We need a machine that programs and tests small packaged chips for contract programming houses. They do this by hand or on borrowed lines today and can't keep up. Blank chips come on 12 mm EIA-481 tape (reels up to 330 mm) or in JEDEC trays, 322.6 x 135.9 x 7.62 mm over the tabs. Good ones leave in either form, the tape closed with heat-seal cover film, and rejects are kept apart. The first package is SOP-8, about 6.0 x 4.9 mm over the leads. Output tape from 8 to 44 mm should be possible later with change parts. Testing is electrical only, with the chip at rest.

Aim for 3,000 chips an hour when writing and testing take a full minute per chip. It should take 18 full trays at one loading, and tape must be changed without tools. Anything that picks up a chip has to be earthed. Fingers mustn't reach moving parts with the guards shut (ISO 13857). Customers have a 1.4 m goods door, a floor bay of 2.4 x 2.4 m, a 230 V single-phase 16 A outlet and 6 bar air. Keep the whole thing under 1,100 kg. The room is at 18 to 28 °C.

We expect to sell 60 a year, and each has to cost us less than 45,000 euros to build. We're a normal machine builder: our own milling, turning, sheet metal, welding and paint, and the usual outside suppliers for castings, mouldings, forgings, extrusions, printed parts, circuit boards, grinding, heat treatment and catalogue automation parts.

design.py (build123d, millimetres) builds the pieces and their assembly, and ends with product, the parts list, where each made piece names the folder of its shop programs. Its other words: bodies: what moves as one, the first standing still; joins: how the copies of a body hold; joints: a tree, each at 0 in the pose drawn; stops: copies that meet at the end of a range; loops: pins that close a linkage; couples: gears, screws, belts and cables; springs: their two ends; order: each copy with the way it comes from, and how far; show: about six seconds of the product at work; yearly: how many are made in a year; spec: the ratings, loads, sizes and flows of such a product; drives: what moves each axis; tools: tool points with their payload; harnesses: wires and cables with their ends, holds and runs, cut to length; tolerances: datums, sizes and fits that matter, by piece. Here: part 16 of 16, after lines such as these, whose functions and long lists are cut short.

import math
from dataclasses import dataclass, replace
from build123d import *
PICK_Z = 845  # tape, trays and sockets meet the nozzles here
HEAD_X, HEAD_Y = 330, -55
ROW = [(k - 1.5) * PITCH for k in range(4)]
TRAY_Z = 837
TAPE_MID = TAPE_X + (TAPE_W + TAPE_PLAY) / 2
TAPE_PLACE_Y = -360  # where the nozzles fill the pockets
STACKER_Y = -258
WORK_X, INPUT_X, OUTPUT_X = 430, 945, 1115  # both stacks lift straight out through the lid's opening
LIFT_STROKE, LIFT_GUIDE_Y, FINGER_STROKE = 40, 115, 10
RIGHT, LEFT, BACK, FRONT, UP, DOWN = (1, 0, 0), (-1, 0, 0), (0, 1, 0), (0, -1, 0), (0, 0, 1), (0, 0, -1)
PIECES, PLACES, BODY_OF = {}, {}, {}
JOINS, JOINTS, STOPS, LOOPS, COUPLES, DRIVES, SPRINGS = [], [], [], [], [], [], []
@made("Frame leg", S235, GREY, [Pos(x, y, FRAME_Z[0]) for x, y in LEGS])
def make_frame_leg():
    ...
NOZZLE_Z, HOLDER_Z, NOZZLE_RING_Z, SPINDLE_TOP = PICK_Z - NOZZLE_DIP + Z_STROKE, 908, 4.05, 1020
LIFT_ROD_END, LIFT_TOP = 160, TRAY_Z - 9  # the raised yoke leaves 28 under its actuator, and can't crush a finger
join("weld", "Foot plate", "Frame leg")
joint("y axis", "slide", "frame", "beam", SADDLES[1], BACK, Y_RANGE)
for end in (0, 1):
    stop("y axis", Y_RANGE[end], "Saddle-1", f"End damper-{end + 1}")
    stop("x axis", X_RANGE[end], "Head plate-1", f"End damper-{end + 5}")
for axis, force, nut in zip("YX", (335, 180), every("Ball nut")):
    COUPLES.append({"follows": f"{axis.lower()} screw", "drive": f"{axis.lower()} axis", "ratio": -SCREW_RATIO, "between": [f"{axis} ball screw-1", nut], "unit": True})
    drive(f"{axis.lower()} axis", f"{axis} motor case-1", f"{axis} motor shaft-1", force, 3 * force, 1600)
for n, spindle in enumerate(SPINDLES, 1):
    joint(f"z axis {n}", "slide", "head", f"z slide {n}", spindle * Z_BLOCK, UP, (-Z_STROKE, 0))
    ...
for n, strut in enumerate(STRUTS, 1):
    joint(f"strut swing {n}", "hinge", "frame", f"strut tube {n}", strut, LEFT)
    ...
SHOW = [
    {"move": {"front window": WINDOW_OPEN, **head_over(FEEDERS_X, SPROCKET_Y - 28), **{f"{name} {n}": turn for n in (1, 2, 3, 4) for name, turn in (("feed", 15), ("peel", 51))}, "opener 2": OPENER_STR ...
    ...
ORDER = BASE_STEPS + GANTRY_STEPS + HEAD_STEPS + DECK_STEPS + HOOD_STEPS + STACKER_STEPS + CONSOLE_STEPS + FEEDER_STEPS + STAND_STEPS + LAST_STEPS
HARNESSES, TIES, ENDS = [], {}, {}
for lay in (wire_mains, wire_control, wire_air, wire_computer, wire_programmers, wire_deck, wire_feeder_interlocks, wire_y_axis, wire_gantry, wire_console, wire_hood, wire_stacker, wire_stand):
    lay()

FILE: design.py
# Supplies and what each feeds
#   230 V 9 A: mains inlet, isolator, residual current breaker C13, mains filter, mains terminals
#     through two contactors in series: two servo drives for Y (750 W) and X (400 W), the Z servo drive for four Z motors with brakes (50 W each)
#     direct: main supply, programmer supply, computer (250 W), monitor (25 W)
#   24 V 16 A from the main supply, through the fuse terminals
#     SAFE, 10 A through both contactors: the stepper drives of the turn motors, the stacker and the taping stand
#     interface board, 4 A: valves, ejectors, push buttons, tower, fans, light board, feeder dock
#     safety relay, 1 A: two stop buttons, four door interlocks and the four feeder interlocks in series, on two channels; the bin sensor.
#       Stop category 1: QUICK_STOP brakes the servo axes at once;
#       0.2 s later it drops their torque, the dump valve and both contactors, whose mirror contacts it reads before a restart
#     network switch, 2 A, and from it the five cameras
#     taping stand, 8 A: touch panel, two heat controllers with one 80 W heater each
#   12 V 7 A from the programmer supply: two fuses of 4 A for eight programmer boards, 2 A for inspection monitor and tape camera
#   Air, 6 bar 40 L/min: filter regulator, air inlet, dump valve; valve manifold to eight openers, two finger cylinders and, through the seal regulator, both seal cylinders;
#     ejector manifold through both chains, from there vacuum to the four rotary unions
product = {
    "name": "Chip programming and test handler",
    "yearly": 60,
    "pieces": PIECES,
    "bodies": {body: [copy for copy, own in BODY_OF.items() if own == body] for body in dict.fromkeys(BODY_OF.values())},
    "joins": JOINS,
    "joints": JOINTS,
    "stops": STOPS,
    "loops": LOOPS,
    "couples": COUPLES,
    "drives": DRIVES,
    "springs": SPRINGS,
    "tools": [{"on": f"Nozzle tip-{n}", "at": [HEAD_X + x, HEAD_Y, NOZZLE_Z], "payload_kg": 0.02} for n, x in enumerate(ROW, 1)]  # the axis's rating; the tip drawn holds 0.16 N, for chips to 2 g
    + [{"on": "Shuttle plate-1", "at": [WORK_X, STACKER_Y, TRAY_Z], "payload_kg": 0.5}]
    + [{"on": f"Lift blade-{n}", "at": [x + 40, STACKER_Y - LIFT_GUIDE_Y, LIFT_TOP], "payload_kg": 8} for n, x in ((1, INPUT_X), (3, OUTPUT_X))],
    "tolerances": {"together": [["Cross beam", "Saddle"], ["Post foot", "Deck"]]},
    "harnesses": HARNESSES,
    "order": ORDER,
    "show": SHOW,
    "spec": {
        "grams": 910000,  # an estimate: a host of 750 kg, a stacker and a taping stand of 80 kg each
        "volts": 230,
        "watts": 2000,
        "bar": 6,
        "range_c": [18, 28],
        "flows": [{"of": "air", "bar": 0.8, "in": [HEAD_X + ROW[0], HEAD_Y, SPINDLE_TOP + 20], "out": [HEAD_X + ROW[0], HEAD_Y, NOZZLE_Z + 1], "bore": 1.2}],  # 0.8 bar of vacuum, drawn upward
        "hot": {"Cartridge heater-1": 200, "Cartridge heater-2": 200},
        "mates": [["Reject nest-1", "tray bay"], ["Shuttle plate-1", "tray bay"], ["Chip tray-1", "JEDEC tray"], ["Feeder body-1", "tape track 12"],
                  ["Fixed tape rail-1", "tape track 12", [TAPE_MID, TAPE_PLACE_Y, PICK_Z - 0.5], list(UP)],
                  ["Spindle-1", "nozzle holder 7", [HEAD_X + ROW[0], HEAD_Y, HOLDER_Z], list(DOWN)],
                  ["Take-up arbor-1", "reel arbor"], ["Carrier arbor-1", "reel arbor"], ["Cover arbor-1", "reel arbor"], ["Nozzle-1", "nozzle 7"], ["Monitor mast-1", "VESA 75"]],
    },
}
